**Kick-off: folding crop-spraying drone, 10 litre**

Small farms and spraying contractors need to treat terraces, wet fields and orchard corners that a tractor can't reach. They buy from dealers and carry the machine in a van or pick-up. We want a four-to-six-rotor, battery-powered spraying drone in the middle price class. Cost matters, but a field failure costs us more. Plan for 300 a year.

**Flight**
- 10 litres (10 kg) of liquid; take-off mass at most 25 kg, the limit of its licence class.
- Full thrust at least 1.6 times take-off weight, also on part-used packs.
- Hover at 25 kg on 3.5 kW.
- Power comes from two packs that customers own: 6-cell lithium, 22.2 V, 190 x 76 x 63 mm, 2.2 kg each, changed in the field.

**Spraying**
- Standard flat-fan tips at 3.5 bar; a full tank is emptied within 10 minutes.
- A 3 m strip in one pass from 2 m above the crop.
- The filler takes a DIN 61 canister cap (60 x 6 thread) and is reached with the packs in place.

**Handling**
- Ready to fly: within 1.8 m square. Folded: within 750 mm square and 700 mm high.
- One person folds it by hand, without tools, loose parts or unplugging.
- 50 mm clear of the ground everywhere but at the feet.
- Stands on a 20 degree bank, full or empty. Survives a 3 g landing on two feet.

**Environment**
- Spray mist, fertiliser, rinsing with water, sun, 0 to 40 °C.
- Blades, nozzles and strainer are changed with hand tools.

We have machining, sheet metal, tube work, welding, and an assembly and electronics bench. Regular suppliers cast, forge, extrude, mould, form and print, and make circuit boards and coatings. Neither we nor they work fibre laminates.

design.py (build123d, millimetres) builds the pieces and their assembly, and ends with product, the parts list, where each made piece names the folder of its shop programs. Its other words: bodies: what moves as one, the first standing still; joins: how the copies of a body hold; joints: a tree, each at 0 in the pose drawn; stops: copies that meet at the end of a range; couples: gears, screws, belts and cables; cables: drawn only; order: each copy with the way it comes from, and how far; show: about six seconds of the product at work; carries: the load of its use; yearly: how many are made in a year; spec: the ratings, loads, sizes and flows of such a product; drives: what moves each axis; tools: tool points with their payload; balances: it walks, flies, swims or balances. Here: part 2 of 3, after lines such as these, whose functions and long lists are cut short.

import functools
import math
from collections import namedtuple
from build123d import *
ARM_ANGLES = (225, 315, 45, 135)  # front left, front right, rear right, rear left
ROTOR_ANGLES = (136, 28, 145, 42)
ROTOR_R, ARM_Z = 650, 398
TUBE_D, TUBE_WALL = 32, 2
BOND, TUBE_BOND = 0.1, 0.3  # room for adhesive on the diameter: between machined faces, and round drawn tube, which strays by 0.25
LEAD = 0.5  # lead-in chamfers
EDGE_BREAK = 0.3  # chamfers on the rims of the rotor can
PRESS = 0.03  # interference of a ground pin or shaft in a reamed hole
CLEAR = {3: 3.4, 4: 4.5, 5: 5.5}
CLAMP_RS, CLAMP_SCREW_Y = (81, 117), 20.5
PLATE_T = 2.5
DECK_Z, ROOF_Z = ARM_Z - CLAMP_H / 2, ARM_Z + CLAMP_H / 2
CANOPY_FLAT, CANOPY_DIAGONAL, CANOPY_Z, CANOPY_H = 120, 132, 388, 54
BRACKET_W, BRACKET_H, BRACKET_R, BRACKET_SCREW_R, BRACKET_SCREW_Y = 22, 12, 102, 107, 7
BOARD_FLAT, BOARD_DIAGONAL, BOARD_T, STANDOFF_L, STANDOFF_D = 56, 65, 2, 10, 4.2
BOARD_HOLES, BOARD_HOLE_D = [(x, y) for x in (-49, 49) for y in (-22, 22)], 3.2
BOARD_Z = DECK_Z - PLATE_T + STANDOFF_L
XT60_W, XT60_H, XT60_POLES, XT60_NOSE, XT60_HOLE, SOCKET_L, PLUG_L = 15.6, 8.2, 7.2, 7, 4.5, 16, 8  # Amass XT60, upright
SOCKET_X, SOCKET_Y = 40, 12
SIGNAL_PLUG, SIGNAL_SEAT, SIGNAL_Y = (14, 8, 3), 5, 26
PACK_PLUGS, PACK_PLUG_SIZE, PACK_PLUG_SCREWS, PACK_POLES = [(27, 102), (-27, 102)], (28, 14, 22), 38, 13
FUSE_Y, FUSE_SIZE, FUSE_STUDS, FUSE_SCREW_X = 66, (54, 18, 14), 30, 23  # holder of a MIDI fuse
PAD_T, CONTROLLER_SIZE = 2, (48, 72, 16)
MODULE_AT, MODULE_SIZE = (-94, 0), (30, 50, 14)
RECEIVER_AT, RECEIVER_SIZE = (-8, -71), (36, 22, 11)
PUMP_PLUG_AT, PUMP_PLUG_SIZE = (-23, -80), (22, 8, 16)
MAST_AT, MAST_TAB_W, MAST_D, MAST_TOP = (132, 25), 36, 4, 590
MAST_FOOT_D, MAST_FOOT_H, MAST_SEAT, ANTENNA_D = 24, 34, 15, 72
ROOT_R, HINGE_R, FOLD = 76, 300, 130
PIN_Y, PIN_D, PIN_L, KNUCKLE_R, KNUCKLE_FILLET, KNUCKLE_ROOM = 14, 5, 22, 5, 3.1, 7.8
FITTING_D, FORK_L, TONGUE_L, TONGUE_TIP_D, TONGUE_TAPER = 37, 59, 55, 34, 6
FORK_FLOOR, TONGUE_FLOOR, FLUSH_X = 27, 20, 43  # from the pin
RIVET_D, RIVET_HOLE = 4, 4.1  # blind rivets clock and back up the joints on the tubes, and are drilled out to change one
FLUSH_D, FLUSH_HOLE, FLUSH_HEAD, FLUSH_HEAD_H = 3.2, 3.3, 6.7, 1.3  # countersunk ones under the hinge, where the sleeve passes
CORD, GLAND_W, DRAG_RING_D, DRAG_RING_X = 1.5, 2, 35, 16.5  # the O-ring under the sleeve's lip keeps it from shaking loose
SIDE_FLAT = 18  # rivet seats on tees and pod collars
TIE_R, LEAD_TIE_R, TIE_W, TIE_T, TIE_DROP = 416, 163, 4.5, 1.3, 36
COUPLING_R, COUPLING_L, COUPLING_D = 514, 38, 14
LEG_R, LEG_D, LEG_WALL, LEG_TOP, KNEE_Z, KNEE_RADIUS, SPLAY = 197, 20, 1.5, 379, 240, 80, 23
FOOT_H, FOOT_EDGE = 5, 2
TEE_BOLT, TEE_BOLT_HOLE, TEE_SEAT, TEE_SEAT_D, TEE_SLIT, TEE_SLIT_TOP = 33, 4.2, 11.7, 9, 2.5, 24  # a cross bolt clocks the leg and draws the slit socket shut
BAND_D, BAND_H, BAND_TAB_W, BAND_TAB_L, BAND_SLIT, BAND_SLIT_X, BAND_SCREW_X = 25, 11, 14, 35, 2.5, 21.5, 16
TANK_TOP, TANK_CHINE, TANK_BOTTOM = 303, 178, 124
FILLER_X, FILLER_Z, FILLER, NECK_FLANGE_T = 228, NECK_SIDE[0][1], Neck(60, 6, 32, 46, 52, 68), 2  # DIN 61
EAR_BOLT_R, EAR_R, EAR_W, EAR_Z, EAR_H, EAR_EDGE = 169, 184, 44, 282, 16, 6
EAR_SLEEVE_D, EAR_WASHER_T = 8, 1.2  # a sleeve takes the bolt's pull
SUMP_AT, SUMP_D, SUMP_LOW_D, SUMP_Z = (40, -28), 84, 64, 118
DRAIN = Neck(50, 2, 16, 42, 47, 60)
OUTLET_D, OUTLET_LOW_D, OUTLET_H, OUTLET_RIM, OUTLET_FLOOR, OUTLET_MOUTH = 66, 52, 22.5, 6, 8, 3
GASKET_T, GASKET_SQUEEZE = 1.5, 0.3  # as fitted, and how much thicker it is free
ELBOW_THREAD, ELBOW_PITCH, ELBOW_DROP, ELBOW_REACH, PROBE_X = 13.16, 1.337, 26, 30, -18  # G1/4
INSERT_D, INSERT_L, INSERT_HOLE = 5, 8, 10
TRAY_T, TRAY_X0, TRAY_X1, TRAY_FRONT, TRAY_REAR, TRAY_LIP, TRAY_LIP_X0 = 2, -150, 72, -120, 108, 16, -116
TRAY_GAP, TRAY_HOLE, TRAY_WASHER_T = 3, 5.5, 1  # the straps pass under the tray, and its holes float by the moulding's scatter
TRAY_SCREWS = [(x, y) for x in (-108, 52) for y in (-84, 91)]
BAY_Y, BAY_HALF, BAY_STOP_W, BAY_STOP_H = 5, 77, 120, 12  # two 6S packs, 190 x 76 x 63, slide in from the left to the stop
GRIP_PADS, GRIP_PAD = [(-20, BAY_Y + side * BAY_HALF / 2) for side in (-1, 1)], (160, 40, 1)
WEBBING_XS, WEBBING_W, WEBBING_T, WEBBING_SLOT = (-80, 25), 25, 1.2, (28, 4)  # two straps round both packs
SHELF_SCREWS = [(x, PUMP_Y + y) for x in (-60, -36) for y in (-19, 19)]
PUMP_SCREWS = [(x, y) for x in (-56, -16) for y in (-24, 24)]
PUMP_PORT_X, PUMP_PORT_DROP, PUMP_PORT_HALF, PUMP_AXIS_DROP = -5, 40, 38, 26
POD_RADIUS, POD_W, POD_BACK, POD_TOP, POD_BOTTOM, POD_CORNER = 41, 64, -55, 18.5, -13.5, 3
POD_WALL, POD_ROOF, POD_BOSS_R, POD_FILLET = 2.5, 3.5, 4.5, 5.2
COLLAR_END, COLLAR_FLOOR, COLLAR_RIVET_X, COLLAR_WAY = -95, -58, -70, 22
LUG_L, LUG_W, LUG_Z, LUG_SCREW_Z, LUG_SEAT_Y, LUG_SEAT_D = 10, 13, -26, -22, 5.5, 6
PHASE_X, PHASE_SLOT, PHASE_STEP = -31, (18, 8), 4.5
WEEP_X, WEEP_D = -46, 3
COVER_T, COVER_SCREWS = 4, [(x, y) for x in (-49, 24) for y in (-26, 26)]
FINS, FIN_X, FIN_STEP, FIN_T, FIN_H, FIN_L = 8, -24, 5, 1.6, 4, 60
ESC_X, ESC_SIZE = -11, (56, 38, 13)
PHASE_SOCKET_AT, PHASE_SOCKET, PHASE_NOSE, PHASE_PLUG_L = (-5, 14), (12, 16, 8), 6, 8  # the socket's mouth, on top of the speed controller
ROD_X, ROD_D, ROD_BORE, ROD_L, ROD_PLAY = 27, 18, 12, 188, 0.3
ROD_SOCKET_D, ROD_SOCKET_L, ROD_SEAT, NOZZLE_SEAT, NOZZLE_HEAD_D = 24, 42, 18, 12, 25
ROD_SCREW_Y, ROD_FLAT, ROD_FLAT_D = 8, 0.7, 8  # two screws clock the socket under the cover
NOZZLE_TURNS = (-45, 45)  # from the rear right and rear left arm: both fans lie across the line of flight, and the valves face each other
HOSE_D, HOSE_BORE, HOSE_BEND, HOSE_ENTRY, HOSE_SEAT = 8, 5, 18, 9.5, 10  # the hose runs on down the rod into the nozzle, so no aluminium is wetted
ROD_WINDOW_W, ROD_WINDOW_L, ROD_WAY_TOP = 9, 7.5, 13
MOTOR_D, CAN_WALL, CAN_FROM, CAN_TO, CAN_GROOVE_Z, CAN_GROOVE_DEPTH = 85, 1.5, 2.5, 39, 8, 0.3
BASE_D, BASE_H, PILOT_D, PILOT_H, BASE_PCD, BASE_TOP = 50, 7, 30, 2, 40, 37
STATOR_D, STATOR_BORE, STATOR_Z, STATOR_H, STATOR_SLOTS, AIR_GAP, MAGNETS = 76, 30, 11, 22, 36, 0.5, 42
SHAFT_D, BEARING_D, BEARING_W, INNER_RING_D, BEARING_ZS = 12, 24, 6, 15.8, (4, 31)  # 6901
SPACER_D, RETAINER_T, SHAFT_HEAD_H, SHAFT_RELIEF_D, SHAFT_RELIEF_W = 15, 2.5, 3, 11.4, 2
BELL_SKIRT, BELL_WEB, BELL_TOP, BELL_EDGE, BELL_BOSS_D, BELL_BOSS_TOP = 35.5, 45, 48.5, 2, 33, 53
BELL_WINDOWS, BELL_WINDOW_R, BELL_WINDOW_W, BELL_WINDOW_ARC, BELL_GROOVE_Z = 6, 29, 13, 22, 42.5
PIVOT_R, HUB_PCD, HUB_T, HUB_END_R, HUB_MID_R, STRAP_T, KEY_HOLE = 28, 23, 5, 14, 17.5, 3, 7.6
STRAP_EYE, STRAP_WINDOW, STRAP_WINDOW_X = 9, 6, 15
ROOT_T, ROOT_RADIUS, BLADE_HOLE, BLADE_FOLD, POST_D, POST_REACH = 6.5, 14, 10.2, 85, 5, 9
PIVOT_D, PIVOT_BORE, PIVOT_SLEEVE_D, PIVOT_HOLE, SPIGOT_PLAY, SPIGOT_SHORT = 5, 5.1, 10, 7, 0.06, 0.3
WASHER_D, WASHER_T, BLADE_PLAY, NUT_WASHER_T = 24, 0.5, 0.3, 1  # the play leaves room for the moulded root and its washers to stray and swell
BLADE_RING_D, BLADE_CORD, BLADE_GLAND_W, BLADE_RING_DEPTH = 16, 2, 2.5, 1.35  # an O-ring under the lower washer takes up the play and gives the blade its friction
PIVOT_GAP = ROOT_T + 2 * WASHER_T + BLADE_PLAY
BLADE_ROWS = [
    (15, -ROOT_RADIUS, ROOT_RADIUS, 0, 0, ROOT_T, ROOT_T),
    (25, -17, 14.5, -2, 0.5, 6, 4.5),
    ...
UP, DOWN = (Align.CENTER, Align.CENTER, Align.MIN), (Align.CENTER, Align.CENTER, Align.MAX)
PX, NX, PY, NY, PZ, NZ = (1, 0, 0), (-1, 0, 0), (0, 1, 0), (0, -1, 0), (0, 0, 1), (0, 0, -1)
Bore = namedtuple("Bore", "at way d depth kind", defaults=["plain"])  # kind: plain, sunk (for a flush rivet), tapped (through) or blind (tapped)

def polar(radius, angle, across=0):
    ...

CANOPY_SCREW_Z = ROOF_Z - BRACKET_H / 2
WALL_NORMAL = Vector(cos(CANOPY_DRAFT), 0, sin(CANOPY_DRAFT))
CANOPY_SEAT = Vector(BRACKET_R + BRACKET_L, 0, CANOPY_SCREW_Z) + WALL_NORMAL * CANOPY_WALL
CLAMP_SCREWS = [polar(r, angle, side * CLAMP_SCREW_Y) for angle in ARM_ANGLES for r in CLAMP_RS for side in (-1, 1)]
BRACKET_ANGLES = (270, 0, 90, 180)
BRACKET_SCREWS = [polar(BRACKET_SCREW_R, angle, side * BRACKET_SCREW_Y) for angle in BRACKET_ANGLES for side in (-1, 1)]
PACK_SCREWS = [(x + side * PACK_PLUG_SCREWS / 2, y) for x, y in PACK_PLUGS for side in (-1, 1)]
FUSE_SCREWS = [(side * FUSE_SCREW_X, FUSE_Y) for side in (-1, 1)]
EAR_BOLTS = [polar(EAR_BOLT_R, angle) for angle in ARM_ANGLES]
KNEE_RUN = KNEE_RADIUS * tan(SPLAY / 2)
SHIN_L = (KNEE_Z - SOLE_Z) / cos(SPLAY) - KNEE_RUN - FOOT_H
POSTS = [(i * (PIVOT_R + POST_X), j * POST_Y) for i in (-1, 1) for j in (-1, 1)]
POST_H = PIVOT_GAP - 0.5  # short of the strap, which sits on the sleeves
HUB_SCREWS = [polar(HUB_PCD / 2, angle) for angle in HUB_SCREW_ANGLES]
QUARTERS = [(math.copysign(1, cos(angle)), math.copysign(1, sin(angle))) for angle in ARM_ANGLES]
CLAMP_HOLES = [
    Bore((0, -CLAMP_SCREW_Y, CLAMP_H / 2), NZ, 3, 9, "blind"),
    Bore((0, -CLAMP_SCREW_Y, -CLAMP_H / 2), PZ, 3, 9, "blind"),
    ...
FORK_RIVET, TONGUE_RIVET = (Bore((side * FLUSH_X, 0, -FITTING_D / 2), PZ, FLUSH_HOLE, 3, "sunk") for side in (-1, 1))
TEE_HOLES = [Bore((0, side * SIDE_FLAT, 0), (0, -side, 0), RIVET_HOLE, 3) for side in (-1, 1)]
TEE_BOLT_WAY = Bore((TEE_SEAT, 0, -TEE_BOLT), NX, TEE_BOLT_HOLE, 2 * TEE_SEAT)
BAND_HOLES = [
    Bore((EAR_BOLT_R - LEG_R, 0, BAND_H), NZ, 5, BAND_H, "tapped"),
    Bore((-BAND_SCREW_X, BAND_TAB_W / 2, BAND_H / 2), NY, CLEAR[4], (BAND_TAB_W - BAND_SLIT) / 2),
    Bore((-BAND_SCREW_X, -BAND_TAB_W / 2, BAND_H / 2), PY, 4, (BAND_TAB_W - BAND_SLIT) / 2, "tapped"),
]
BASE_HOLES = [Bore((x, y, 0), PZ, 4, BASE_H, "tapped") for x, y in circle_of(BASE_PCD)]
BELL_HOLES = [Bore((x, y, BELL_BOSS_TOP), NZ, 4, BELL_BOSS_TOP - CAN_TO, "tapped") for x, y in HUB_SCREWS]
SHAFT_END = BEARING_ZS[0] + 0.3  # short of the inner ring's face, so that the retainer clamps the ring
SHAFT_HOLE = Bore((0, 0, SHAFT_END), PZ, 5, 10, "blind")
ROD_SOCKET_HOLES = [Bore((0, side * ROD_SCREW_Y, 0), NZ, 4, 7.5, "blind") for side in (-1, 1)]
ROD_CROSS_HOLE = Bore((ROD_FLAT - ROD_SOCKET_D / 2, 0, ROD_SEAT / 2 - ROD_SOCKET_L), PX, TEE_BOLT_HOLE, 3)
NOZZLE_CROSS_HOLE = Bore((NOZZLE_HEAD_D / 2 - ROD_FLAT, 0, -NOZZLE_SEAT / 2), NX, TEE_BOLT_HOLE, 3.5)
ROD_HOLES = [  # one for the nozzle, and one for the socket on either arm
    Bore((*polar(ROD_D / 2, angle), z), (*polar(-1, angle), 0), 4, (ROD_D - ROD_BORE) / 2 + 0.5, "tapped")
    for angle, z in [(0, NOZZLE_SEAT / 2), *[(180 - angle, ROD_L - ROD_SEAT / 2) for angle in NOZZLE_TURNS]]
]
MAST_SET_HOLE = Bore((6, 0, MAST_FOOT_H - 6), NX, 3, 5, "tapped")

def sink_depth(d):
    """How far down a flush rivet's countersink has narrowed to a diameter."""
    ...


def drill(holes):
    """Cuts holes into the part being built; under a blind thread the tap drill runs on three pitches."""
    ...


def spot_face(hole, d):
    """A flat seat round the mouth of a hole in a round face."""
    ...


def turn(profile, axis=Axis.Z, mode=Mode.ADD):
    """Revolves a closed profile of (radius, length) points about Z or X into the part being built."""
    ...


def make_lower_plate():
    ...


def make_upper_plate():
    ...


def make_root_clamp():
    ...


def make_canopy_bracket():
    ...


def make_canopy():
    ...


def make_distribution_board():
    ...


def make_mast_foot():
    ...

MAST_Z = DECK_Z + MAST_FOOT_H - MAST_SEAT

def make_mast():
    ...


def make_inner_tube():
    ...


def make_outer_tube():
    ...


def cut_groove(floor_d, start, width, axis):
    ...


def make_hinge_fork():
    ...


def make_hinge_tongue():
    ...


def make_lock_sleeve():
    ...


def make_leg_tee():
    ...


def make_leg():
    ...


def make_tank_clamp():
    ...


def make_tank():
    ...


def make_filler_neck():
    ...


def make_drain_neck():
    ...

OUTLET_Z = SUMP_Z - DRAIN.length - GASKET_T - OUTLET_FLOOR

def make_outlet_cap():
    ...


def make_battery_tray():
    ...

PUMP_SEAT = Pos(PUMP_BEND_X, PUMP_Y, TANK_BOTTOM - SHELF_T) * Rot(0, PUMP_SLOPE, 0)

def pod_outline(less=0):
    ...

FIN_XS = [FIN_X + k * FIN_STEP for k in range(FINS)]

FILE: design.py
def make_pod_cover():
    with BuildPart() as cover:
        extrude(pod_outline(), amount=-COVER_T)
        with Locations(*[(x, 0, -COVER_T) for x in FIN_XS]):
            Box(FIN_T, FIN_L, FIN_H, align=DOWN)
        drill([Bore((x, y, 0), NZ, CLEAR[3], COVER_T) for x, y in COVER_SCREWS])
        drill([Bore((ROD_X, side * ROD_SCREW_Y, 0), NZ, CLEAR[4], COVER_T) for side in (-1, 1)])  # these take the drop rod on the rear pods
        drill([Bore((WEEP_X, 0, 0), NZ, WEEP_D, COVER_T)])
    return cover.part


ROD_SEAT_R = (ROD_D + ROD_PLAY) / 2
ROD_SOCKET_BORE = [(ROD_SEAT_R + LEAD, -ROD_SOCKET_L), (ROD_SEAT_R, LEAD - ROD_SOCKET_L), (ROD_SEAT_R, ROD_SEAT - ROD_SOCKET_L), (ROD_BORE / 2, ROD_SEAT - ROD_SOCKET_L)]


def rod_window():
    """Where the hose enters the socket."""
    with BuildSketch(Plane.YZ) as window:
        with Locations((0, -HOSE_ENTRY - ROD_WINDOW_L / 2)):
            SlotCenterToCenter(ROD_WINDOW_L, ROD_WINDOW_W, rotation=90)
    return window.sketch


def make_rod_socket():
    with BuildPart() as socket:
        Cylinder(ROD_SOCKET_D / 2, ROD_SOCKET_L, align=DOWN)
        chamfer(socket.edges().filter_by(GeomType.CIRCLE), LEAD)
        turn([(0, -ROD_SOCKET_L), *ROD_SOCKET_BORE, (ROD_BORE / 2, -ROD_WAY_TOP), (0, -ROD_WAY_TOP)], mode=Mode.SUBTRACT)
        extrude(rod_window(), amount=ROD_SOCKET_D, dir=NX, mode=Mode.SUBTRACT)
        drill([*ROD_SOCKET_HOLES, ROD_CROSS_HOLE])
        spot_face(ROD_CROSS_HOLE, ROD_FLAT_D)
    return socket.part


def make_drop_rod():
    with BuildPart() as rod:
        with BuildSketch():
            Circle(ROD_D / 2)
            Circle(ROD_BORE / 2, mode=Mode.SUBTRACT)
        extrude(amount=ROD_L)
        drill(ROD_HOLES)
    return rod.part


# ================================================================ motor
BASE_RIB_D = BEARING_D - 3  # the shoulder between the bearings touches their outer rings only
BASE_UPPER = [((STATOR_BORE - 0.05) / 2 - LEAD, BASE_TOP), ((STATOR_BORE - 0.05) / 2, BASE_TOP - LEAD), ((STATOR_BORE - 0.05) / 2, STATOR_Z),
              (STATOR_BORE / 2 + 2, STATOR_Z), (STATOR_BORE / 2 + 2, BASE_H), (BASE_D / 2, BASE_H)]
BASE_LOWER = [((PILOT_D - 0.05) / 2 - LEAD, -PILOT_H), ((PILOT_D - 0.05) / 2, LEAD - PILOT_H), ((PILOT_D - 0.05) / 2, 0), (BASE_D / 2, 0)]
BEARING_SEAT_R = (BEARING_D - 0.012) / 2  # N7
BASE_UPPER_SEAT = [(BEARING_SEAT_R + LEAD, BASE_TOP), (BEARING_SEAT_R, BASE_TOP - LEAD), (BEARING_SEAT_R, BEARING_ZS[1]), (BASE_RIB_D / 2, BEARING_ZS[1])]
BASE_LOWER_SEAT = [(BEARING_SEAT_R + LEAD, -PILOT_H), (BEARING_SEAT_R, LEAD - PILOT_H),
                   (BEARING_SEAT_R, BEARING_ZS[0] + BEARING_W), (BASE_RIB_D / 2, BEARING_ZS[0] + BEARING_W)]


def make_motor_base():
    with BuildPart() as base:
        turn([*BASE_UPPER, *BASE_LOWER[::-1], *BASE_LOWER_SEAT, *BASE_UPPER_SEAT[::-1]])
        drill(BASE_HOLES)
    return base.part


CAN_BORE = MOTOR_D - 2 * CAN_WALL
SKIRT_R = (CAN_BORE - 0.05) / 2
BELL_UPPER = [(BELL_BOSS_D / 2 - LEAD, BELL_BOSS_TOP), (BELL_BOSS_D / 2, BELL_BOSS_TOP - LEAD), (BELL_BOSS_D / 2, BELL_TOP),
              (MOTOR_D / 2 - BELL_EDGE, BELL_TOP), (MOTOR_D / 2, BELL_TOP - BELL_EDGE)]
BELL_GROOVE = [(MOTOR_D / 2, BELL_GROOVE_Z + 1), (MOTOR_D / 2 - 0.6, BELL_GROOVE_Z + 1), (MOTOR_D / 2 - 0.6, BELL_GROOVE_Z), (MOTOR_D / 2, BELL_GROOVE_Z)]
BELL_LOWER = [(SKIRT_R - LEAD, BELL_SKIRT), (SKIRT_R, BELL_SKIRT + LEAD), (SKIRT_R, CAN_TO), (MOTOR_D / 2 - LEAD, CAN_TO), (MOTOR_D / 2, CAN_TO + LEAD)]
BELL_HOLLOW = [(SKIRT_R - 2, BELL_SKIRT), (SKIRT_R - 2, BELL_WEB), (BELL_BOSS_D / 2, BELL_WEB), (BELL_BOSS_D / 2, CAN_TO), (SPACER_D / 2, CAN_TO), (SPACER_D / 2, BASE_TOP)]
BELL_SEAT_D = SHAFT_D - PRESS
BELL_BORE = [(BELL_SEAT_D / 2, BASE_TOP), (BELL_SEAT_D / 2, BELL_BOSS_TOP - LEAD), (BELL_SEAT_D / 2 + LEAD, BELL_BOSS_TOP)]


def bell_windows():
    with BuildSketch() as windows:
        for k in range(BELL_WINDOWS):
            with BuildLine(mode=Mode.PRIVATE) as arc:
                CenterArc((0, 0), BELL_WINDOW_R, 360 * k / BELL_WINDOWS - BELL_WINDOW_ARC / 2, BELL_WINDOW_ARC)
            SlotArc(arc.edge(), BELL_WINDOW_W)
    return windows.sketch


def make_motor_bell():  # with can and magnets it is balanced to G6.3, by putty inside its skirt
    with BuildPart() as bell:
        turn([*BELL_UPPER, *BELL_GROOVE, *BELL_LOWER[::-1], *BELL_HOLLOW, *BELL_BORE])
        extrude(bell_windows(), amount=BELL_BOSS_TOP, dir=PZ, mode=Mode.SUBTRACT)
        drill(BELL_HOLES)
    return bell.part


def make_rotor_can():
    with BuildPart() as can:
        with BuildSketch(Plane.XY.offset(CAN_FROM)):
            Circle(MOTOR_D / 2)
            Circle(CAN_BORE / 2, mode=Mode.SUBTRACT)
        extrude(amount=CAN_TO - CAN_FROM)
        chamfer(can.edges().filter_by(GeomType.CIRCLE), EDGE_BREAK)
        cut_groove(MOTOR_D - 2 * CAN_GROOVE_DEPTH, CAN_GROOVE_Z, 1, Axis.Z)
    return can.part


SHAFT_HEAD_D = SPACER_D - 0.05  # pilot for the propeller hub
SHAFT_OUTSIDE = [(SHAFT_D / 2 - LEAD, SHAFT_END), (SHAFT_D / 2, SHAFT_END + LEAD), (SHAFT_D / 2, BELL_BOSS_TOP), (SHAFT_HEAD_D / 2, BELL_BOSS_TOP),
                 (SHAFT_HEAD_D / 2, BELL_BOSS_TOP + SHAFT_HEAD_H - LEAD), (SHAFT_HEAD_D / 2 - LEAD, BELL_BOSS_TOP + SHAFT_HEAD_H)]


def make_motor_shaft():
    with BuildPart() as shaft:
        turn([(0, SHAFT_END), *SHAFT_OUTSIDE, (0, BELL_BOSS_TOP + SHAFT_HEAD_H)])
        cut_groove(SHAFT_RELIEF_D, BELL_BOSS_TOP - SHAFT_RELIEF_W, SHAFT_RELIEF_W, Axis.Z)
        drill([SHAFT_HOLE])
    return shaft.part


SPACER_L, SPACER_BORE = BEARING_ZS[1] - BEARING_ZS[0] - BEARING_W, 12.2


def ring(outside, bore, height):
    with BuildPart() as piece:
        with BuildSketch():
            Circle(outside / 2)
            Circle(bore / 2, mode=Mode.SUBTRACT)
        extrude(amount=height)
    return piece.part


def make_bearing_spacer():  # as long as the base's shoulder, so that the retainer clamps the inner rings and not the balls
    return ring(SPACER_D, SPACER_BORE, SPACER_L)


def make_shaft_retainer():
    return ring(SPACER_D, CLEAR[5], RETAINER_T)


# ================================================================ propeller
def hub_outline():
    lean = math.degrees(math.acos((HUB_MID_R - HUB_END_R) / PIVOT_R))
    (mid_x, mid_y), (end_x, end_y) = polar(HUB_MID_R, lean), polar(HUB_END_R, lean)
    with BuildSketch() as outline:
        with BuildLine():
            for side in (-1, 1):
                ThreePointArc((-mid_x, side * mid_y), (0, side * HUB_MID_R), (mid_x, side * mid_y))
                ThreePointArc((side * (PIVOT_R + end_x), -end_y), (side * (PIVOT_R + HUB_END_R), 0), (side * (PIVOT_R + end_x), end_y))
                for flank in (-1, 1):
                    Line((side * mid_x, flank * mid_y), (side * (PIVOT_R + end_x), flank * end_y))
        make_face()
    return outline.sketch


PIVOTS = [(PIVOT_R, 0), (-PIVOT_R, 0)]


BLADE_RING_R = (BLADE_RING_D + BLADE_CORD) / 2


def make_propeller_hub():
    with BuildPart() as hub:
        extrude(hub_outline(), amount=HUB_T, dir=PZ)
        with Locations(*[(x, y, HUB_T) for x, y in POSTS]):
            Cylinder(POST_D / 2, POST_H, align=UP)
        with BuildSketch(Plane.XY.offset(HUB_T)):
            with Locations(*PIVOTS):
                Circle(BLADE_RING_R + BLADE_GLAND_W / 2)
                Circle(BLADE_RING_R - BLADE_GLAND_W / 2, mode=Mode.SUBTRACT)
        extrude(amount=-BLADE_RING_DEPTH, mode=Mode.SUBTRACT)
        drill([Bore((0, 0, 0), PZ, SPACER_D, HUB_T), *[Bore((x, y, 0), PZ, CLEAR[4], HUB_T) for x, y in HUB_SCREWS],
               *[Bore((x, y, 0), PZ, PIVOT_HOLE, HUB_T) for x, y in PIVOTS]])
    return hub.part


def make_hub_strap():
    with BuildPart() as strap:
        with BuildSketch():
            add(hub_outline())
            Circle(STRAP_EYE / 2, mode=Mode.SUBTRACT)
            with GridLocations(2 * STRAP_WINDOW_X, 0, 2, 1):
                Circle(STRAP_WINDOW / 2, mode=Mode.SUBTRACT)
            with Locations(*HUB_SCREWS):
                Circle(KEY_HOLE / 2, mode=Mode.SUBTRACT)
            with Locations(*PIVOTS):
                Circle(PIVOT_HOLE / 2, mode=Mode.SUBTRACT)
        extrude(amount=STRAP_T, dir=PZ)
    return strap.part


def spigot(shoulder, length):
    """One end of the pivot sleeve, from its tip to its shoulder."""
    r, tip, back = (PIVOT_HOLE - SPIGOT_PLAY) / 2, shoulder + length, math.copysign(SPIGOT_SHORT, length)
    return [(r - SPIGOT_SHORT, tip), (r, tip - back), (r, shoulder), (PIVOT_SLEEVE_D / 2, shoulder)]


HUB_SPIGOT, STRAP_SPIGOT = spigot(0, SPIGOT_SHORT - HUB_T), spigot(PIVOT_GAP, STRAP_T - SPIGOT_SHORT)


def make_pivot_sleeve():
    with BuildPart() as sleeve:
        turn([(PIVOT_BORE / 2, HUB_SPIGOT[0][1]), *HUB_SPIGOT, *STRAP_SPIGOT[::-1], (PIVOT_BORE / 2, STRAP_SPIGOT[0][1])])
    return sleeve.part


def blade_stations():
    """The blade's rows at close steps, on curves that pass through the given ones and never overshoot them."""
    steps = [b[0] - a[0] for a, b in zip(BLADE_ROWS, BLADE_ROWS[1:])]
    rates = [[(v - u) / h for u, v in zip(a, b)] for a, b, h in zip(BLADE_ROWS, BLADE_ROWS[1:], steps)]
    slopes = [[1] + [0] * 6, *[[2 * p * q / (p + q) if p * q > 0 else 0 for p, q in zip(a, b)] for a, b in zip(rates, rates[1:])], rates[-1]]
    stations = []
    for k, h in enumerate(steps):
        for t in (0, 1 / 3, 2 / 3):
            stations.append([(1 + 2 * t) * (1 - t) ** 2 * a + t * (1 - t) ** 2 * h * p + t * t * (3 - 2 * t) * b + t * t * (t - 1) * h * q
                             for a, b, p, q in zip(BLADE_ROWS[k], BLADE_ROWS[k + 1], slopes[k], slopes[k + 1])])
    return [*stations, BLADE_ROWS[-1]]


def blade_line(row, hand, side):
    """A section's upper (side 1), lower (-1) or middle (0) line, from trailing to leading edge."""
    x, trail_y, lead_y, trail_z, lead_z, thick, edge = row
    shares = (0, 0.2, 0.45, 0.7, 0.88, 0.97, 1)
    fullness = (0, 0.36, 0.76, 1, 0.8, 0.36, 0)
    points = [(x, hand * (trail_y + (lead_y - trail_y) * s), trail_z + (lead_z - trail_z) * s + (thick - edge) * f * (0.7 + side / 2) + side * edge / 2) for s, f in zip(shares, fullness)]
    return Edge.make_spline(points, parameters=shares)


def blade(hand):
    sections = []
    for row in blade_stations():
        upper, lower = blade_line(row, hand, 1), blade_line(row, hand, -1)
        sections.append(Face(Wire([upper, Edge.make_line(upper @ 1, lower @ 1), lower, Edge.make_line(lower @ 0, upper @ 0)])))
    with BuildPart() as piece:
        loft(sections)
        with BuildSketch():
            Circle(ROOT_RADIUS)
            Rectangle(BLADE_ROWS[0][0], 2 * ROOT_RADIUS, align=(Align.MIN, Align.CENTER))
            Circle(BLADE_HOLE / 2, mode=Mode.SUBTRACT)
        extrude(amount=ROOT_T / 2, both=True)
    return piece.part


def make_blade_ccw():  # blades are weighed and paired within 0.1 g
    return blade(1)


def make_blade_cw():
    with BuildPart() as piece:
        add(blade(1))
        mirror(about=Plane.XZ, mode=Mode.REPLACE)
    return piece.part


# ================================================================ standard parts
HEADS = {"ISO4762": {3: (5.5, 3, 2.5), 4: (7, 4, 3), 5: (8.5, 5, 4)}, "ISO7380": {3: (5.7, 1.65, 2), 4: (7.6, 2.2, 2.5), 5: (9.5, 2.75, 3)}}


def hex_socket(top, across, depth):
    with BuildSketch(Plane.XY.offset(top)) as socket:
        RegularPolygon(across / 2, 6, major_radius=False)
    extrude(socket.sketch, amount=-depth, mode=Mode.SUBTRACT)


@functools.cache
def screw(standard, d, length):
    across, height, key = HEADS[standard][d]
    shares = [(1, 0), (1, 0.9), (0.9, 1)] if standard == "ISO4762" else [(1, 0), (1, 0.15), (0.91, 0.4), (0.7, 0.74), (0.45, 1)]
    with BuildPart() as piece:
        turn([(0, -length), (0.38 * d, -length), (d / 2, 0.12 * d - length), (d / 2, 0), *[(r * across / 2, z * height) for r, z in shares], (0, height)])
        hex_socket(height, key, 0.55 * height)
    return piece.part


def make_set_screw(d, length):
    with BuildPart() as piece:
        turn([(0, -length), (0.38 * d, -length), (d / 2, 0.12 * d - length), (d / 2, 0), (0, 0)])
        hex_socket(0, d / 2, 1.5)
    return piece.part


LOCKNUTS = {4: (7, 3.2, 5), 5: (8, 4.7, 6.2)}


def make_locknut(d):
    across, body, height = LOCKNUTS[d]
    with BuildPart() as nut:
        with BuildSketch():
            RegularPolygon(across / 2, 6, major_radius=False)
        extrude(amount=body)
        Cylinder(across / 2 - 0.3, height, align=UP)
        Hole(d / 2)
    return nut.part


def make_hinge_pin():
    with BuildPart() as pin:
        Cylinder(PIN_D / 2, PIN_L, align=UP)
        chamfer(pin.edges().filter_by(GeomType.CIRCLE), LEAD)
    return pin.part


def rivet_tail(d, grip):
    """A blind rivet's shank and the bulb that its mandrel draws, inside the tube."""
    return [(d / 2, -grip), (0.7 * d, -grip - 0.2 * d), (0.7 * d, -grip - 0.4 * d), (d / 2, -grip - 0.6 * d), (d / 4, -grip - 0.6 * d)]


def make_side_rivet():
    with BuildPart() as rivet:
        turn([(RIVET_D / 4, 1.3), (0.7 * RIVET_D, 1), (RIVET_D, 0.3), (RIVET_D, 0), (RIVET_D / 2, 0), *rivet_tail(RIVET_D, SIDE_FLAT - TUBE_D / 2 + TUBE_WALL + 0.15)])
    return rivet.part


def make_flush_rivet():
    top = FLUSH_HEAD_H - sink_depth(FLUSH_D)
    head = [(FLUSH_D / 4, top), (FLUSH_HEAD / 2, top), *[(d / 2, -sink_depth(d)) for d in (FLUSH_HEAD, FLUSH_D)]]
    with BuildPart() as rivet:
        turn([*head, *rivet_tail(FLUSH_D, (FITTING_D - TUBE_D) / 2 + TUBE_WALL + 0.1)])
    return rivet.part


def make_o_ring(bore, cord):
    with BuildPart() as seal:
        Torus((bore + cord) / 2, cord / 2)
    return seal.part


RIB = 0.3  # how far the ribs of a rubber plug or grommet are drawn into their hole, on the radius of a plug and the diameter of a grommet


def make_tube_grommet():
    inside = TUBE_D / 2 - TUBE_WALL
    with BuildPart() as grommet:
        turn([(inside - 1.5, -1.5), (TUBE_D / 2 - LEAD, -1.5), (TUBE_D / 2 - LEAD, 0), (inside + RIB / 2, 0), (inside + RIB / 2, 5), (inside - LEAD, 6), (inside - 1.5, 6)], Axis.X)
    return grommet.part


def make_phase_grommet():
    length, width = PHASE_SLOT
    with BuildPart() as grommet:
        for more, depth in ((3, 1), (RIB, -POD_ROOF)):
            with BuildSketch():
                SlotOverall(length + more, width + more, rotation=90)
                SlotOverall(length - 3, width - 3, rotation=90, mode=Mode.SUBTRACT)
            extrude(amount=depth)
    return grommet.part


# ================================================================ bought units
def case(size, corner=3):  # a boxed electronic unit or a mated connector pair, without its sockets and pins
    with BuildPart() as box:
        with BuildSketch():
            RectangleRounded(*size[:2], corner)
        extrude(amount=size[2])
        if size[2] > 3:
            chamfer(box.faces().sort_by(Axis.Z)[-1].edges(), 0.8)
    return box.part


def make_stator():  # 36 wound teeth on a laminated ring
    middle, yoke, tip = STATOR_Z + STATOR_H / 2, 26, STATOR_D / 2 - 1.5
    with BuildPart() as stator:
        with BuildSketch(Plane.XY.offset(STATOR_Z)):
            Circle(STATOR_D / 2)
            with PolarLocations(STATOR_D / 2, STATOR_SLOTS, 180 / STATOR_SLOTS):
                Rectangle(2 * (STATOR_D / 2 - yoke), 1.2, mode=Mode.SUBTRACT)
            Circle(STATOR_BORE / 2, mode=Mode.SUBTRACT)
        extrude(amount=STATOR_H)
        with Locations((0, 0, middle)):
            with PolarLocations((yoke + tip) / 2, STATOR_SLOTS):
                Box(tip - yoke - 1, 3.2, STATOR_H + 5)
    return stator.part


def make_magnet_ring():  # 42 magnets in a carrier
    inside = STATOR_D / 2 + AIR_GAP
    with BuildPart() as magnets:
        with BuildSketch(Plane.XY.offset(STATOR_Z - 1)):
            Circle((CAN_BORE - BOND) / 2)
            Circle(inside, mode=Mode.SUBTRACT)
            with PolarLocations(inside, MAGNETS):
                Rectangle(3.6, 0.8, mode=Mode.SUBTRACT)
        extrude(amount=STATOR_H + 2)
    return magnets.part


def keyed(start, length, width, depth, mode=Mode.ADD):
    """The upright XT60 outline, with its minus end bevelled so that it fits one way only."""
    with BuildSketch(Plane.XY.offset(start)) as outline:
        Rectangle(width, depth)
        chamfer(outline.vertices().group_by(Axis.X)[0], depth / 4)
    extrude(outline.sketch, amount=length, mode=mode)


def make_motor_socket():
    with BuildPart() as socket:
        keyed(0, SOCKET_L, XT60_W, XT60_H)
        keyed(SOCKET_L, -XT60_NOSE, XT60_W - 2, XT60_H - 2, Mode.SUBTRACT)
    return socket.part


def make_motor_plug():
    with BuildPart() as plug:
        keyed(SOCKET_L, PLUG_L, XT60_W, XT60_H)
        keyed(SOCKET_L, -XT60_NOSE, XT60_W - 2, XT60_H - 2)
    return plug.part


def flat_plug(start, length, width, height, mode=Mode.ADD):
    """A bar along x with two edges bevelled, so that it fits one way only."""
    with BuildSketch(Plane.YZ.offset(start)) as outline:
        Rectangle(width, height)
        chamfer(outline.vertices().group_by(Axis.Y)[-1], height / 4)
    extrude(outline.sketch, amount=length, mode=mode)


SIGNAL_Z, PLUG_GRIP = 10, 0.04  # a small plug is that much wider than its socket
SIGNAL_PORTS = [Pos(i * CONTROLLER_SIZE[0] / 2, j * SIGNAL_Y, SIGNAL_Z) * Rot(0, 0, 90 - 90 * i) for i, j in QUARTERS]


def make_signal_plug(less=0):
    length, width, height = SIGNAL_PLUG
    with BuildPart() as plug:
        flat_plug(-SIGNAL_SEAT, length, width - less, height)
    return plug.part


def make_flight_controller():  # only its four motor sockets are drawn
    plug = make_signal_plug(PLUG_GRIP)
    with BuildPart() as controller:
        add(case(CONTROLLER_SIZE, 5))
        with Locations(*SIGNAL_PORTS):
            add(plug, mode=Mode.SUBTRACT)
    return controller.part


PHASE_PORT = Pos(*PHASE_SOCKET_AT, ESC_SIZE[2] + PHASE_SOCKET[2] / 2)


def make_phase_plug(less=0):
    _, width, height = PHASE_SOCKET
    with BuildPart() as plug:
        flat_plug(0, PHASE_PLUG_L, width, height - 1)
        flat_plug(0, -PHASE_NOSE, width - 2 - less, height - 2.5)
    return plug.part


def make_speed_controller():
    plug = make_phase_plug(PLUG_GRIP)
    with BuildPart() as controller:
        with Locations((ESC_X, 0, 0)):
            add(case(ESC_SIZE))
        with Locations(PHASE_PORT):
            Box(*PHASE_SOCKET, align=(Align.MAX, Align.CENTER, Align.CENTER))
            add(plug, mode=Mode.SUBTRACT)
    return controller.part


PACK_FLANGE_T, PACK_PLUG_DROP = 4, 10


def make_battery_plug():  # its mouth looks down into the battery bay
    with BuildPart() as plug:
        with Locations((0, 0, -PACK_PLUG_DROP)):
            add(case(PACK_PLUG_SIZE, 2))
        with BuildSketch():
            SlotCenterToCenter(PACK_PLUG_SCREWS, 9)
        extrude(amount=PACK_FLANGE_T)
        drill([Bore((side * PACK_PLUG_SCREWS / 2, 0, 0), PZ, 3, PACK_FLANGE_T) for side in (-1, 1)])
        drill([Bore((side * PACK_POLES / 2, 0, -PACK_PLUG_DROP), PZ, 9, 12) for side in (-1, 1)])
    return plug.part


def make_main_fuse():  # under its lid
    with BuildPart() as holder:
        add(case(FUSE_SIZE))
        drill([Bore((x, 0, 0), PZ, 3, 7) for x, _ in FUSE_SCREWS])
    return holder.part


def make_antenna_base():
    with BuildPart() as base:
        turn([(MAST_D / 2 + BOND / 2, -14), (4.5, -14), (5.5, -6), (20, -3), (ANTENNA_D / 2 - 3, 1), (ANTENNA_D / 2, 4), (0, 4), (0, 0), (MAST_D / 2 + BOND / 2, 0)])
    return base.part


def make_antenna_dome():
    with BuildPart() as dome:
        with BuildSketch(Plane.XZ):
            with BuildLine():
                crown = Spline((ANTENNA_D / 2, 4), (ANTENNA_D / 2 - 4, 8), (18, 13), (0, 17), tangents=((0, 1), (-1, 0)))
                Polyline(crown @ 1, (0, 4), crown @ 0)
            make_face()
        revolve(axis=Axis.Z)
    return dome.part


def make_foot_plug():
    with BuildPart() as plug:
        Cylinder(LEG_D / 2, FOOT_H, align=DOWN)
        fillet(plug.faces().sort_by(Axis.Z)[0].edges(), FOOT_EDGE)
        turn([(5, 0), (LEG_D / 2 - LEG_WALL + RIB, 0), (LEG_D / 2 - LEG_WALL + RIB, 14), (LEG_D / 2 - LEG_WALL - 1, 16), (5, 16)])
    return plug.part


def make_tie(lead_d):
    """A tie round the arm, with a loop below it for a hose or lead."""
    with BuildPart() as tie:
        with BuildSketch(Plane.YZ):
            Circle(TUBE_D / 2 + TIE_T)
            Rectangle(5, TIE_DROP, align=(Align.CENTER, Align.MAX))
            with Locations((0, -TIE_DROP)):
                Circle(lead_d / 2 + TIE_T + 0.3)
                Circle(lead_d / 2 + 0.3, mode=Mode.SUBTRACT)
            Circle(TUBE_D / 2, mode=Mode.SUBTRACT)
        extrude(amount=TIE_W / 2, both=True)
    return tie.part


def make_battery_strap():
    top = TRAY_T + GRIP_PAD[2]
    with BuildPart() as strap:
        with BuildSketch(Plane.YZ):
            with Locations((0, top / 2)):
                RectangleRounded(2 * (BAY_HALF + WEBBING_T), top + 2 * WEBBING_T, WEBBING_T)
                Rectangle(2 * BAY_HALF, top, mode=Mode.SUBTRACT)
            with Locations((0, top + WEBBING_T)):
                Rectangle(2 * BAY_HALF - 30, WEBBING_T, align=(Align.CENTER, Align.MIN))
        extrude(amount=WEBBING_W / 2, both=True)
        with BuildSketch(Plane.XY.offset(top)):
            with Locations((0, 12 - BAY_HALF)):
                RectangleRounded(WEBBING_W + 6, 12, 3)
                Rectangle(WEBBING_W, 6, mode=Mode.SUBTRACT)
        extrude(amount=3)
    return strap.part


CAP_D, CAP_H, CAP_TOP = 70, 23.5, 2.5


def make_filler_cap():
    with BuildPart() as cap:
        with BuildSketch(Plane.XY.offset(CAP_TOP)):
            Circle(CAP_D / 2)
            with PolarLocations(CAP_D / 2 + 2, 18):
                Circle(3.5, mode=Mode.SUBTRACT)
        extrude(amount=-CAP_H)
        drill([Bore((0, 0, 0), NZ, FILLER.d, CAP_H), Bore((0, 0, 0), PZ, 1.5, CAP_TOP)])
    return cap.part


def make_strainer():  # a cone in a rubber rim that seals the outlet; its mesh is drawn as open windows
    rim, foot, tip, height = GASKET_T + GASKET_SQUEEZE, DRAIN.bore / 2 - 0.4, 11, 22
    with BuildPart() as strainer:
        turn([(foot - 0.6, 0), (DRAIN.d / 2 - 1.3, 0), (DRAIN.d / 2 - 1.3, rim), (foot, rim), (tip, height), (0, height), (0, height - 1), (tip - 0.6, height - 1), (foot - 0.6, rim - 1)])
        with Locations((0, 0, 3)):
            with PolarLocations(16, 12):
                Box(13, 4, 16, align=UP, mode=Mode.SUBTRACT)
    return strainer.part


def pipe(at, way, d, length):
    with Locations(Plane(at, z_dir=way)):
        Cylinder(d / 2, length, align=UP)


def make_release_collar(hose):
    with BuildPart() as collar:
        turn([(hose / 2, 0), (hose / 2 + 1.5, 0), (hose / 2 + 1.5, 2), (hose * 0.85, 2), (hose * 0.85, 4.5), (hose / 2, 4.5)])
    return collar.part


def make_outlet_elbow():  # G1/4 to 12 mm hose
    corner = (0, 0, -ELBOW_DROP)
    with BuildPart() as elbow:
        pipe((0, 0, 0), PZ, ELBOW_THREAD, OUTLET_FLOOR)
        with BuildSketch():
            RegularPolygon(8.5, 6, major_radius=False, rotation=30)
        extrude(amount=-6)
        pipe((0, 0, -6), NZ, 21, 11)
        pipe((0, 0, -6), NZ, 17, ELBOW_DROP - 6)
        pipe((0, 9, -ELBOW_DROP), NY, 20, ELBOW_REACH + 9)
        drill([Bore((0, 0, OUTLET_FLOOR), NZ, 9, ELBOW_DROP + OUTLET_FLOOR), Bore((0, 5, corner[2]), NY, 12, ELBOW_REACH + 5)])
    return elbow.part


PROBE_HEAD, PROBE_PIN, PROBE_TAIL = 3, 4, 11


def make_level_probe():
    with BuildPart() as probe:
        with BuildSketch():
            RegularPolygon(3, 6, major_radius=False, rotation=30)
        extrude(amount=-PROBE_HEAD)
        pipe((0, 0, 0), PZ, 4, OUTLET_FLOOR)
        pipe((0, 0, -PROBE_HEAD), NZ, 4, PROBE_PIN)
    return probe.part


def make_probe_plug():  # it is pulled off before the cap is unscrewed to clean the strainer
    with BuildPart() as plug:
        pipe((0, 0, 0), NZ, 7, PROBE_PIN + 2)
        pipe((0, 0, -PROBE_HEAD), NX, 5, PROBE_TAIL)
        drill([Bore((0, 0, 0), NZ, 4 - PLUG_GRIP, PROBE_PIN)])
    return plug.part


PUMP_HEAD, PUMP_HEAD_X, PUMP_MOTOR_D, PUMP_MOTOR_L = (42, 48, 46), -24, 42, 50

def make_pump_case():  # diaphragm, valves and bypass aren't drawn: one bore joins its two ports
    length, width, height = PUMP_HEAD
    tail = PUMP_HEAD_X - PUMP_MOTOR_L
    with BuildPart() as pump:
        with Locations((PUMP_HEAD_X, 0, -PUMP_AXIS_DROP)):
            Box(length, width, height, align=(Align.MIN, Align.CENTER, Align.CENTER))
        fillet(pump.edges().filter_by(Axis.Z), 7)
        with Locations((PUMP_PORT_X + 3, 0, -PUMP_AXIS_DROP - height / 2)):
            Box(26, 30, 6, align=DOWN)
            with GridLocations(32, 38, 2, 2):
                Cylinder(3, 2.5, align=DOWN)
        # Joint flange and screw bosses of the head, the housing of the bypass valve at its end, and the motor with its end cap
        with BuildSketch(Plane.XY.offset(-PUMP_AXIS_DROP)):
            with Locations((PUMP_HEAD_X + length / 2, 0)):
                RectangleRounded(length + 3, width + 3, 8)
        extrude(amount=-4)
        with Locations((PUMP_HEAD_X + length / 2, 0, -PUMP_AXIS_DROP)):
            with GridLocations(length - 14, width - 2, 2, 2):
                Cylinder(3.5, height - 10)
        pipe((PUMP_HEAD_X + length, 0, -PUMP_PORT_DROP), PX, 16, 6)
        pipe((PUMP_HEAD_X + length, 0, -PUMP_PORT_DROP), PX, 8, 9)
        pipe((PUMP_HEAD_X + 2, 0, -PUMP_AXIS_DROP), NX, PUMP_MOTOR_D, PUMP_MOTOR_L + 2)
        pipe((tail, 0, -PUMP_AXIS_DROP), PX, PUMP_MOTOR_D + 2, 6)
        with BuildSketch():
            with Locations(*PUMP_SCREWS[::2], *PUMP_SCREWS[1::2]):
                Circle(5)
            for x in {x for x, _ in PUMP_SCREWS}:
                with Locations((x, 0)):
                    Rectangle(10, 2 * PUMP_SCREWS[1][1])
        extrude(amount=-7)
        pipe((PUMP_PORT_X, 0, -PUMP_PORT_DROP), NY, 8.4, PUMP_PORT_HALF)
        pipe((PUMP_PORT_X, 0, -PUMP_PORT_DROP), PY, 8, PUMP_PORT_HALF)
        drill([Bore((PUMP_PORT_X, -PUMP_PORT_HALF, -PUMP_PORT_DROP), PY, 6, 2 * PUMP_PORT_HALF), *[Bore((x, y, 0), NZ, 4, 7) for x, y in PUMP_SCREWS]])
        drill([Bore((tail, 0, -PUMP_AXIS_DROP), PX, 36, 22), Bore((tail, 0, -PUMP_AXIS_DROP), PX, 6.06, 50)])
    return pump.part


def make_pump_rotor():
    tail = PUMP_HEAD_X - PUMP_MOTOR_L
    with BuildPart() as rotor:
        pipe((tail + 1, 0, -PUMP_AXIS_DROP), PX, 35, 20.8)
        pipe((tail + 1, 0, -PUMP_AXIS_DROP), PX, 6, 48)
    return rotor.part


TEE_STEM, TEE_RUN = 22, 17


def make_hose_tee():  # push-in, 8 mm
    with BuildPart() as tee:
        pipe((0, -TEE_STEM, 0), PY, COUPLING_D, TEE_STEM + TEE_RUN)
        pipe((0, 0, 0), NX, COUPLING_D - 1, TEE_RUN)
        drill([Bore((0, TEE_RUN, 0), NY, 8, 10), Bore((0, TEE_RUN, 0), NY, 6, TEE_STEM + TEE_RUN), Bore((0, -TEE_STEM, 0), PY, 8, 10),
               Bore((-TEE_RUN, 0, 0), PX, 8, 10), Bore((0, 0, 0), NX, 5, TEE_RUN)])
    return tee.part


def make_hose_coupling():
    with BuildPart() as coupling:
        turn([(4, 0), (COUPLING_D / 2, 0), (COUPLING_D / 2, 14), (6, 15), (6, COUPLING_L - 15), (COUPLING_D / 2, COUPLING_L - 14), (COUPLING_D / 2, COUPLING_L), (4, COUPLING_L)], Axis.X)
    return coupling.part


NOZZLE_Z = POD_BOTTOM - COVER_T - ROD_SOCKET_L + ROD_SEAT - ROD_L + NOZZLE_SEAT


def make_nozzle_hose():  # from the middle of the coupling, through the socket's window and down the rod
    start, level = (COUPLING_R + COUPLING_L / 2 - ROTOR_R, -TIE_DROP), POD_BOTTOM - COVER_T - HOSE_ENTRY
    with BuildPart() as hose:
        with BuildLine(Plane.XZ) as path:
            Line(start, (COLLAR_END + LUG_L, -TIE_DROP))
            Spline((COLLAR_END + LUG_L, -TIE_DROP), (ROD_X - HOSE_BEND, level), tangents=(PX, PX))
            CenterArc((ROD_X - HOSE_BEND, level - HOSE_BEND), HOSE_BEND, 90, -90)
            Line((ROD_X, level - HOSE_BEND), (ROD_X, NOZZLE_Z - NOZZLE_SEAT - HOSE_SEAT))
        with BuildSketch(Plane((start[0], 0, start[1]), z_dir=PX)):
            Circle(HOSE_D / 2)
            Circle(HOSE_BORE / 2, mode=Mode.SUBTRACT)
        sweep(path=path.line)
    return hose.part


HOSE_GRIP = 12
SUCTION_LOOP = [(42, -120, 66), (20, -175, 68), (-30, -190, 69), (-88, -176, 75), (-113, -130, 84)]
SUCTION_INLET = PUMP_SEAT * Pos(PUMP_PORT_X, -PUMP_PORT_HALF, -PUMP_PORT_DROP)


def make_suction_hose():
    start, end, straight = Vector(SUMP_AT[0], SUMP_AT[1] - ELBOW_REACH, OUTLET_Z - ELBOW_DROP), SUCTION_INLET.position, Vector(0, HOSE_GRIP)
    with BuildPart() as hose:
        with BuildLine() as path:
            Line(start + straight, start - straight / 2)
            Spline(start - straight / 2, *SUCTION_LOOP, end - straight / 2, tangents=(NY, PY), tangent_scalars=(1, 1))
            Line(end - straight / 2, end + straight)
        with BuildSketch(Plane(start + straight, z_dir=NY)):
            Circle(6)
            Circle(4, mode=Mode.SUBTRACT)
        sweep(path=path.line)
    return hose.part


def make_hose_clip():
    with BuildPart() as clip:
        with BuildSketch(Plane.XZ):
            Circle(6.6)
            Rectangle(4, 9.5, align=(Align.CENTER, Align.MAX))
            Circle(5.8, mode=Mode.SUBTRACT)
        extrude(amount=3, both=True)
    return clip.part


NOZZLE_L, NOZZLE_CAP_L = 29, 27


def make_nozzle_body():  # a socket for the rod, over a push-in seat for the hose; the anti-drip valve at its side is drawn solid
    head, floor = NOZZLE_HEAD_D / 2, -NOZZLE_SEAT - HOSE_SEAT
    with BuildPart() as body:
        turn([(0, 0), (head - 1, 0), (head, -2), (head, -NOZZLE_SEAT - 1), (10, -NOZZLE_SEAT - 3), (10, -NOZZLE_L), (8, -NOZZLE_L), (8, -NOZZLE_L - 12), (0, -NOZZLE_L - 12)])
        pipe((-8, 0, -15), NX, 18, 7)
        pipe((-14, 0, -15), NX, 27, 17)
        pipe((-31, 0, -15), NX, 14, 9)
        with Locations(Plane((-15, 0, -15), z_dir=NX)):
            with PolarLocations(13.5, 8, 22.5):
                Box(2, 2, 15, align=UP)
        turn([(0, 0), (ROD_SEAT_R + LEAD, 0), (ROD_SEAT_R, -LEAD), (ROD_SEAT_R, -NOZZLE_SEAT), (HOSE_D / 2, -NOZZLE_SEAT), (HOSE_D / 2, floor),
              (HOSE_BORE / 2, floor), (HOSE_BORE / 2, -NOZZLE_L - 12), (0, -NOZZLE_L - 12)], mode=Mode.SUBTRACT)
        drill([NOZZLE_CROSS_HOLE])
        spot_face(NOZZLE_CROSS_HOLE, ROD_FLAT_D)
    return body.part


def make_nozzle_cap():
    with BuildPart() as cap:
        turn([(8, 0), (14, 0), (14, -14), (11, -24), (8, -NOZZLE_CAP_L), (5, -NOZZLE_CAP_L), (5, -15), (8, -15)])
        with PolarLocations(13.5, 4):
            Box(7, 4, 15, align=DOWN)
    return cap.part


def make_nozzle_tip():  # 110 degree flat fan
    with BuildPart() as tip:
        turn([(2.5, -12), (8, -12), (8, -15), (5, -15), (5, -NOZZLE_CAP_L - 1), (3.5, -NOZZLE_CAP_L - 3), (0.6, -NOZZLE_CAP_L - 3), (0.6, -NOZZLE_CAP_L), (2.5, -NOZZLE_CAP_L + 2)])
    return tip.part


# ================================================================ places
def into(at, way):
    """The place of a screw that bears at a point and runs along a way."""
    return Plane(at, z_dir=-Vector(way)).location


def out_of(at, way):
    return Plane(at, z_dir=way).location


ARMS = [Pos(0, 0, ARM_Z) * Rot(0, 0, angle) for angle in ARM_ANGLES]
HINGES = [arm * Pos(HINGE_R, 0, 0) for arm in ARMS]
TEES = [arm * Pos(LEG_R, 0, 0) for arm in ARMS]
LEGS = [tee * Pos(0, 0, LEG_TOP - ARM_Z) for tee in TEES]
ANKLE = Pos(0, 0, KNEE_Z - LEG_TOP) * Rot(0, -SPLAY, 0) * Pos(0, 0, -KNEE_RUN - SHIN_L)
BANDS = [tee * Pos(0, 0, EAR_Z - BAND_H - ARM_Z) for tee in TEES]
PODS = [arm * Pos(ROTOR_R, 0, 0) for arm in ARMS]
COVERS = [pod * Pos(0, 0, POD_BOTTOM) for pod in PODS]
MOTORS = [pod * Pos(0, 0, POD_TOP) for pod in PODS]
ROTORS = [motor * Rot(0, 0, spin - angle) for motor, spin, angle in zip(MOTORS, ROTOR_ANGLES, ARM_ANGLES)]
HUBS = [rotor * Pos(0, 0, BELL_BOSS_TOP) for rotor in ROTORS]
STRAP_Z = HUB_T + PIVOT_GAP
PIVOT_PLACES = [hub * Rot(0, 0, side) * Pos(PIVOT_R, 0, 0) for hub in HUBS for side in (0, 180)]
BLADES = [pivot * Pos(0, 0, STRAP_Z - WASHER_T - ROOT_T / 2) for pivot in PIVOT_PLACES]
ROD_SOCKETS = [cover * Pos(ROD_X, 0, -COVER_T) for cover in COVERS[2:]]
RODS = [socket * Pos(0, 0, ROD_SEAT - ROD_SOCKET_L - ROD_L) * Rot(0, 0, angle) for socket, angle in zip(ROD_SOCKETS, NOZZLE_TURNS)]
NOZZLES = [rod * Pos(0, 0, NOZZLE_SEAT) for rod in RODS]
TRAY_Z = TANK_TOP + TRAY_GAP
BOARD_TOP = BOARD_Z + BOARD_T
SOCKETS = [Pos(i * SOCKET_X, j * SOCKET_Y, BOARD_TOP) * Rot(0, 0, 90 * j) for i, j in QUARTERS]
CONTROLLER = Pos(0, 0, BOARD_TOP + PAD_T)
OUTLET = Pos(*SUMP_AT, OUTLET_Z)
PROBE_PLUG = OUTLET * Pos(PROBE_X, 0, -PROBE_HEAD)
HOSE_TEE = PUMP_SEAT * Pos(PUMP_PORT_X, PUMP_PORT_HALF + TEE_STEM - 10, -PUMP_PORT_DROP)
COUPLINGS = [arm * Pos(COUPLING_R, 0, -TIE_DROP) for arm in ARMS[2:]]
MODULES = [(*MODULE_AT, DECK_Z), (*RECEIVER_AT, DECK_Z)]

if __name__ == "__main__":
    cap_m3, button_m3 = functools.partial(screw, "ISO4762", 3), functools.partial(screw, "ISO7380", 3)
    cap_m4, button_m4 = functools.partial(screw, "ISO4762", 4), functools.partial(screw, "ISO7380", 4)
    button_m5 = functools.partial(screw, "ISO7380", 5)

    def copies(piece, places, *within):
        """A copy at each place; with further lists, at each of their places within it."""
        for inner in within:
            places = [outer * place for outer in places for place in inner]
        return [place * piece for place in places]

    assembly = Compound(children=[
        Pos(0, 0, DECK_Z - PLATE_T) * make_lower_plate(),  # Lower plate-1
        Pos(0, 0, ROOF_Z) * make_upper_plate(),  # Upper plate-1
        *copies(make_root_clamp(), ARMS, [Pos(r, 0, 0) for r in CLAMP_RS]),  # Root clamp
        *copies(button_m3(8), [into((x, y, DECK_Z - PLATE_T), PZ) for x, y in CLAMP_SCREWS]),  # Clamp foot screw
        *copies(cap_m3(10), [into((x, y, ROOF_Z + PLATE_T), NZ) for x, y in CLAMP_SCREWS[::2]]),  # Clamp top screw
        *copies(cap_m3(30), [into((x, y, ROOF_Z + PLATE_T), NZ) for x, y in CLAMP_SCREWS[1::2]]),  # Clamp pinch screw
        *copies(cap_m4(12), ARMS, [Pos(CLAMP_RS[1], 0, 0) * into(CLAMP_HOLES[-1].at, PY)]),  # Locating screw
        *copies(make_canopy_bracket(), [Rot(0, 0, a) * Pos(BRACKET_R, 0, CANOPY_SCREW_Z) for a in BRACKET_ANGLES]),  # Canopy bracket
        *copies(cap_m3(10), [into((x, y, ROOF_Z + PLATE_T), NZ) for x, y in BRACKET_SCREWS]),  # Bracket screw
        Pos(0, 0, CANOPY_Z) * make_canopy(),  # Canopy-1
        *copies(button_m4(10), [Rot(0, 0, a) * into(CANOPY_SEAT, -WALL_NORMAL) for a in BRACKET_ANGLES]),  # Canopy screw
        *copies(ring(STANDOFF_D, 3, STANDOFF_L), [Pos(x, y, DECK_Z - PLATE_T) for x, y in BOARD_HOLES]),  # Standoff
        Pos(0, 0, BOARD_Z) * make_distribution_board(),  # Distribution board-1
        *copies(button_m3(8), [into((x, y, BOARD_TOP), NZ) for x, y in BOARD_HOLES]),  # Board screw
        *copies(make_motor_socket(), SOCKETS),  # Motor socket
        *copies(make_motor_plug(), SOCKETS),  # Motor plug
        Pos(0, 0, BOARD_TOP) * case((CONTROLLER_SIZE[0] - 4, CONTROLLER_SIZE[1] - 8, PAD_T)),  # Controller pad-1
        CONTROLLER * make_flight_controller(),  # Flight controller-1
        *copies(make_signal_plug(), [CONTROLLER], SIGNAL_PORTS),  # Signal plug
        Pos(MODULES[0]) * case(MODULE_SIZE),  # Power module-1
        Pos(MODULES[1]) * case(RECEIVER_SIZE),  # Receiver-1
        *copies(make_battery_plug(), [Pos(x, y, DECK_Z) for x, y in PACK_PLUGS]),  # Battery plug
        *copies(button_m3(6), [into((x, y, DECK_Z - PLATE_T), PZ) for x, y in PACK_SCREWS]),  # Plug screw
        Pos(0, FUSE_Y, DECK_Z) * make_main_fuse(),  # Main fuse-1
        *copies(button_m3(8), [into((x, y, DECK_Z - PLATE_T), PZ) for x, y in FUSE_SCREWS]),  # Fuse screw
        Pos(*PUMP_PLUG_AT, DECK_Z - PLATE_T) * Rot(180, 0, 0) * case(PUMP_PLUG_SIZE, 1.5),  # Pump connector-1
        Pos(*MAST_AT, DECK_Z) * make_mast_foot(),  # Mast foot-1
        into((*MAST_AT, DECK_Z - PLATE_T), PZ) * cap_m4(10),  # Mast screw-1
        Pos(*MAST_AT, DECK_Z) * into(MAST_SET_HOLE.at, NX) * make_set_screw(3, 4),  # Mast set screw-1
        Pos(*MAST_AT, MAST_Z) * make_mast(),  # Mast-1
        Pos(*MAST_AT, MAST_TOP) * make_antenna_base(),  # Antenna base-1
        Pos(*MAST_AT, MAST_TOP) * make_antenna_dome(),  # Antenna dome-1
        *copies(make_inner_tube(), ARMS, [Pos(ROOT_R, 0, 0)]),  # Inner tube
        *copies(make_tube_grommet(), ARMS, [Pos(ROOT_R, 0, 0)]),  # Tube grommet
        *copies(make_hinge_fork(), HINGES),  # Hinge fork
        *copies(make_hinge_tongue(), HINGES),  # Hinge tongue
        *copies(make_hinge_pin(), HINGES, [Pos(0, PIN_Y, -PIN_L / 2)]),  # Hinge pin
        *copies(make_flush_rivet(), HINGES, [into(h.at, h.way) for h in (FORK_RIVET, TONGUE_RIVET)]),  # Hinge rivet
        *copies(make_o_ring(DRAG_RING_D, CORD), HINGES, [out_of((DRAG_RING_X, 0, 0), PX)]),  # Sleeve ring
        *copies(make_lock_sleeve(), HINGES),  # Lock sleeve
        *copies(make_outer_tube(), HINGES, [Pos(TONGUE_FLOOR, 0, 0)]),  # Outer tube
        *copies(make_leg_tee(), TEES),  # Leg tee
        *copies(make_side_rivet(), TEES, [into(h.at, h.way) for h in TEE_HOLES]),  # Tee rivet
        *copies(button_m4(30), TEES, [into(TEE_BOLT_WAY.at, NX)]),  # Leg bolt
        *copies(make_locknut(4), TEES, [out_of((-TEE_SEAT, 0, -TEE_BOLT), NX)]),  # Leg nut
        *copies(make_leg(), LEGS),  # Leg
        *copies(make_foot_plug(), LEGS, [ANKLE]),  # Foot plug
        *copies(make_tank_clamp(), BANDS),  # Tank clamp
        *copies(cap_m4(14), BANDS, [into(BAND_HOLES[1].at, NY)]),  # Tank clamp screw
        Pos() * make_tank(),  # Tank-1
        Pos(FILLER_X, 0, FILLER_Z) * make_filler_neck(),  # Filler neck-1
        Pos(*SUMP_AT, SUMP_Z) * Rot(180, 0, 0) * make_drain_neck(),  # Drain neck-1
        *copies(ring(EAR_SLEEVE_D, 5.3, EAR_H), [Pos(x, y, EAR_Z) for x, y in EAR_BOLTS]),  # Ear sleeve
        *copies(ring(15, 5.3, EAR_WASHER_T), [Pos(x, y, EAR_Z + EAR_H) for x, y in EAR_BOLTS]),  # Tank washer
        *copies(button_m5(25), [into((x, y, EAR_Z + EAR_H + EAR_WASHER_T), NZ) for x, y in EAR_BOLTS]),  # Tank bolt
        *copies(ring(INSERT_D, 4, -INSERT_L), [into((x, y, TANK_TOP), NZ) for x, y in TRAY_SCREWS] + [into((x, y, TANK_BOTTOM), PZ) for x, y in SHELF_SCREWS]),  # Tank insert
        Pos(FILLER_X, 0, FILLER_Z + FILLER.length) * make_filler_cap(),  # Filler cap-1
        *copies(ring(14, 4.3, TRAY_GAP), [Pos(x, y, TANK_TOP) for x, y in TRAY_SCREWS]),  # Tray spacer
        Pos(0, 0, TRAY_Z) * make_battery_tray(),  # Battery tray-1
        *copies(ring(12, 4.3, TRAY_WASHER_T), [Pos(x, y, TRAY_Z + TRAY_T) for x, y in TRAY_SCREWS]),  # Tray washer
        *copies(button_m4(12), [into((x, y, TRAY_Z + TRAY_T + TRAY_WASHER_T), NZ) for x, y in TRAY_SCREWS]),  # Tray screw
        *copies(case(GRIP_PAD), [Pos(x, y, TRAY_Z + TRAY_T) for x, y in GRIP_PADS]),  # Grip pad
        *copies(make_battery_strap(), [Pos(x, BAY_Y, TRAY_Z) for x in WEBBING_XS]),  # Battery strap
        OUTLET * make_outlet_cap(),  # Outlet cap-1
        OUTLET * Pos(0, 0, OUTLET_FLOOR) * make_strainer(),  # Strainer-1
        OUTLET * make_outlet_elbow(),  # Outlet elbow-1
        OUTLET * out_of((0, -ELBOW_REACH, -ELBOW_DROP), NY) * make_release_collar(12),  # Elbow collar-1
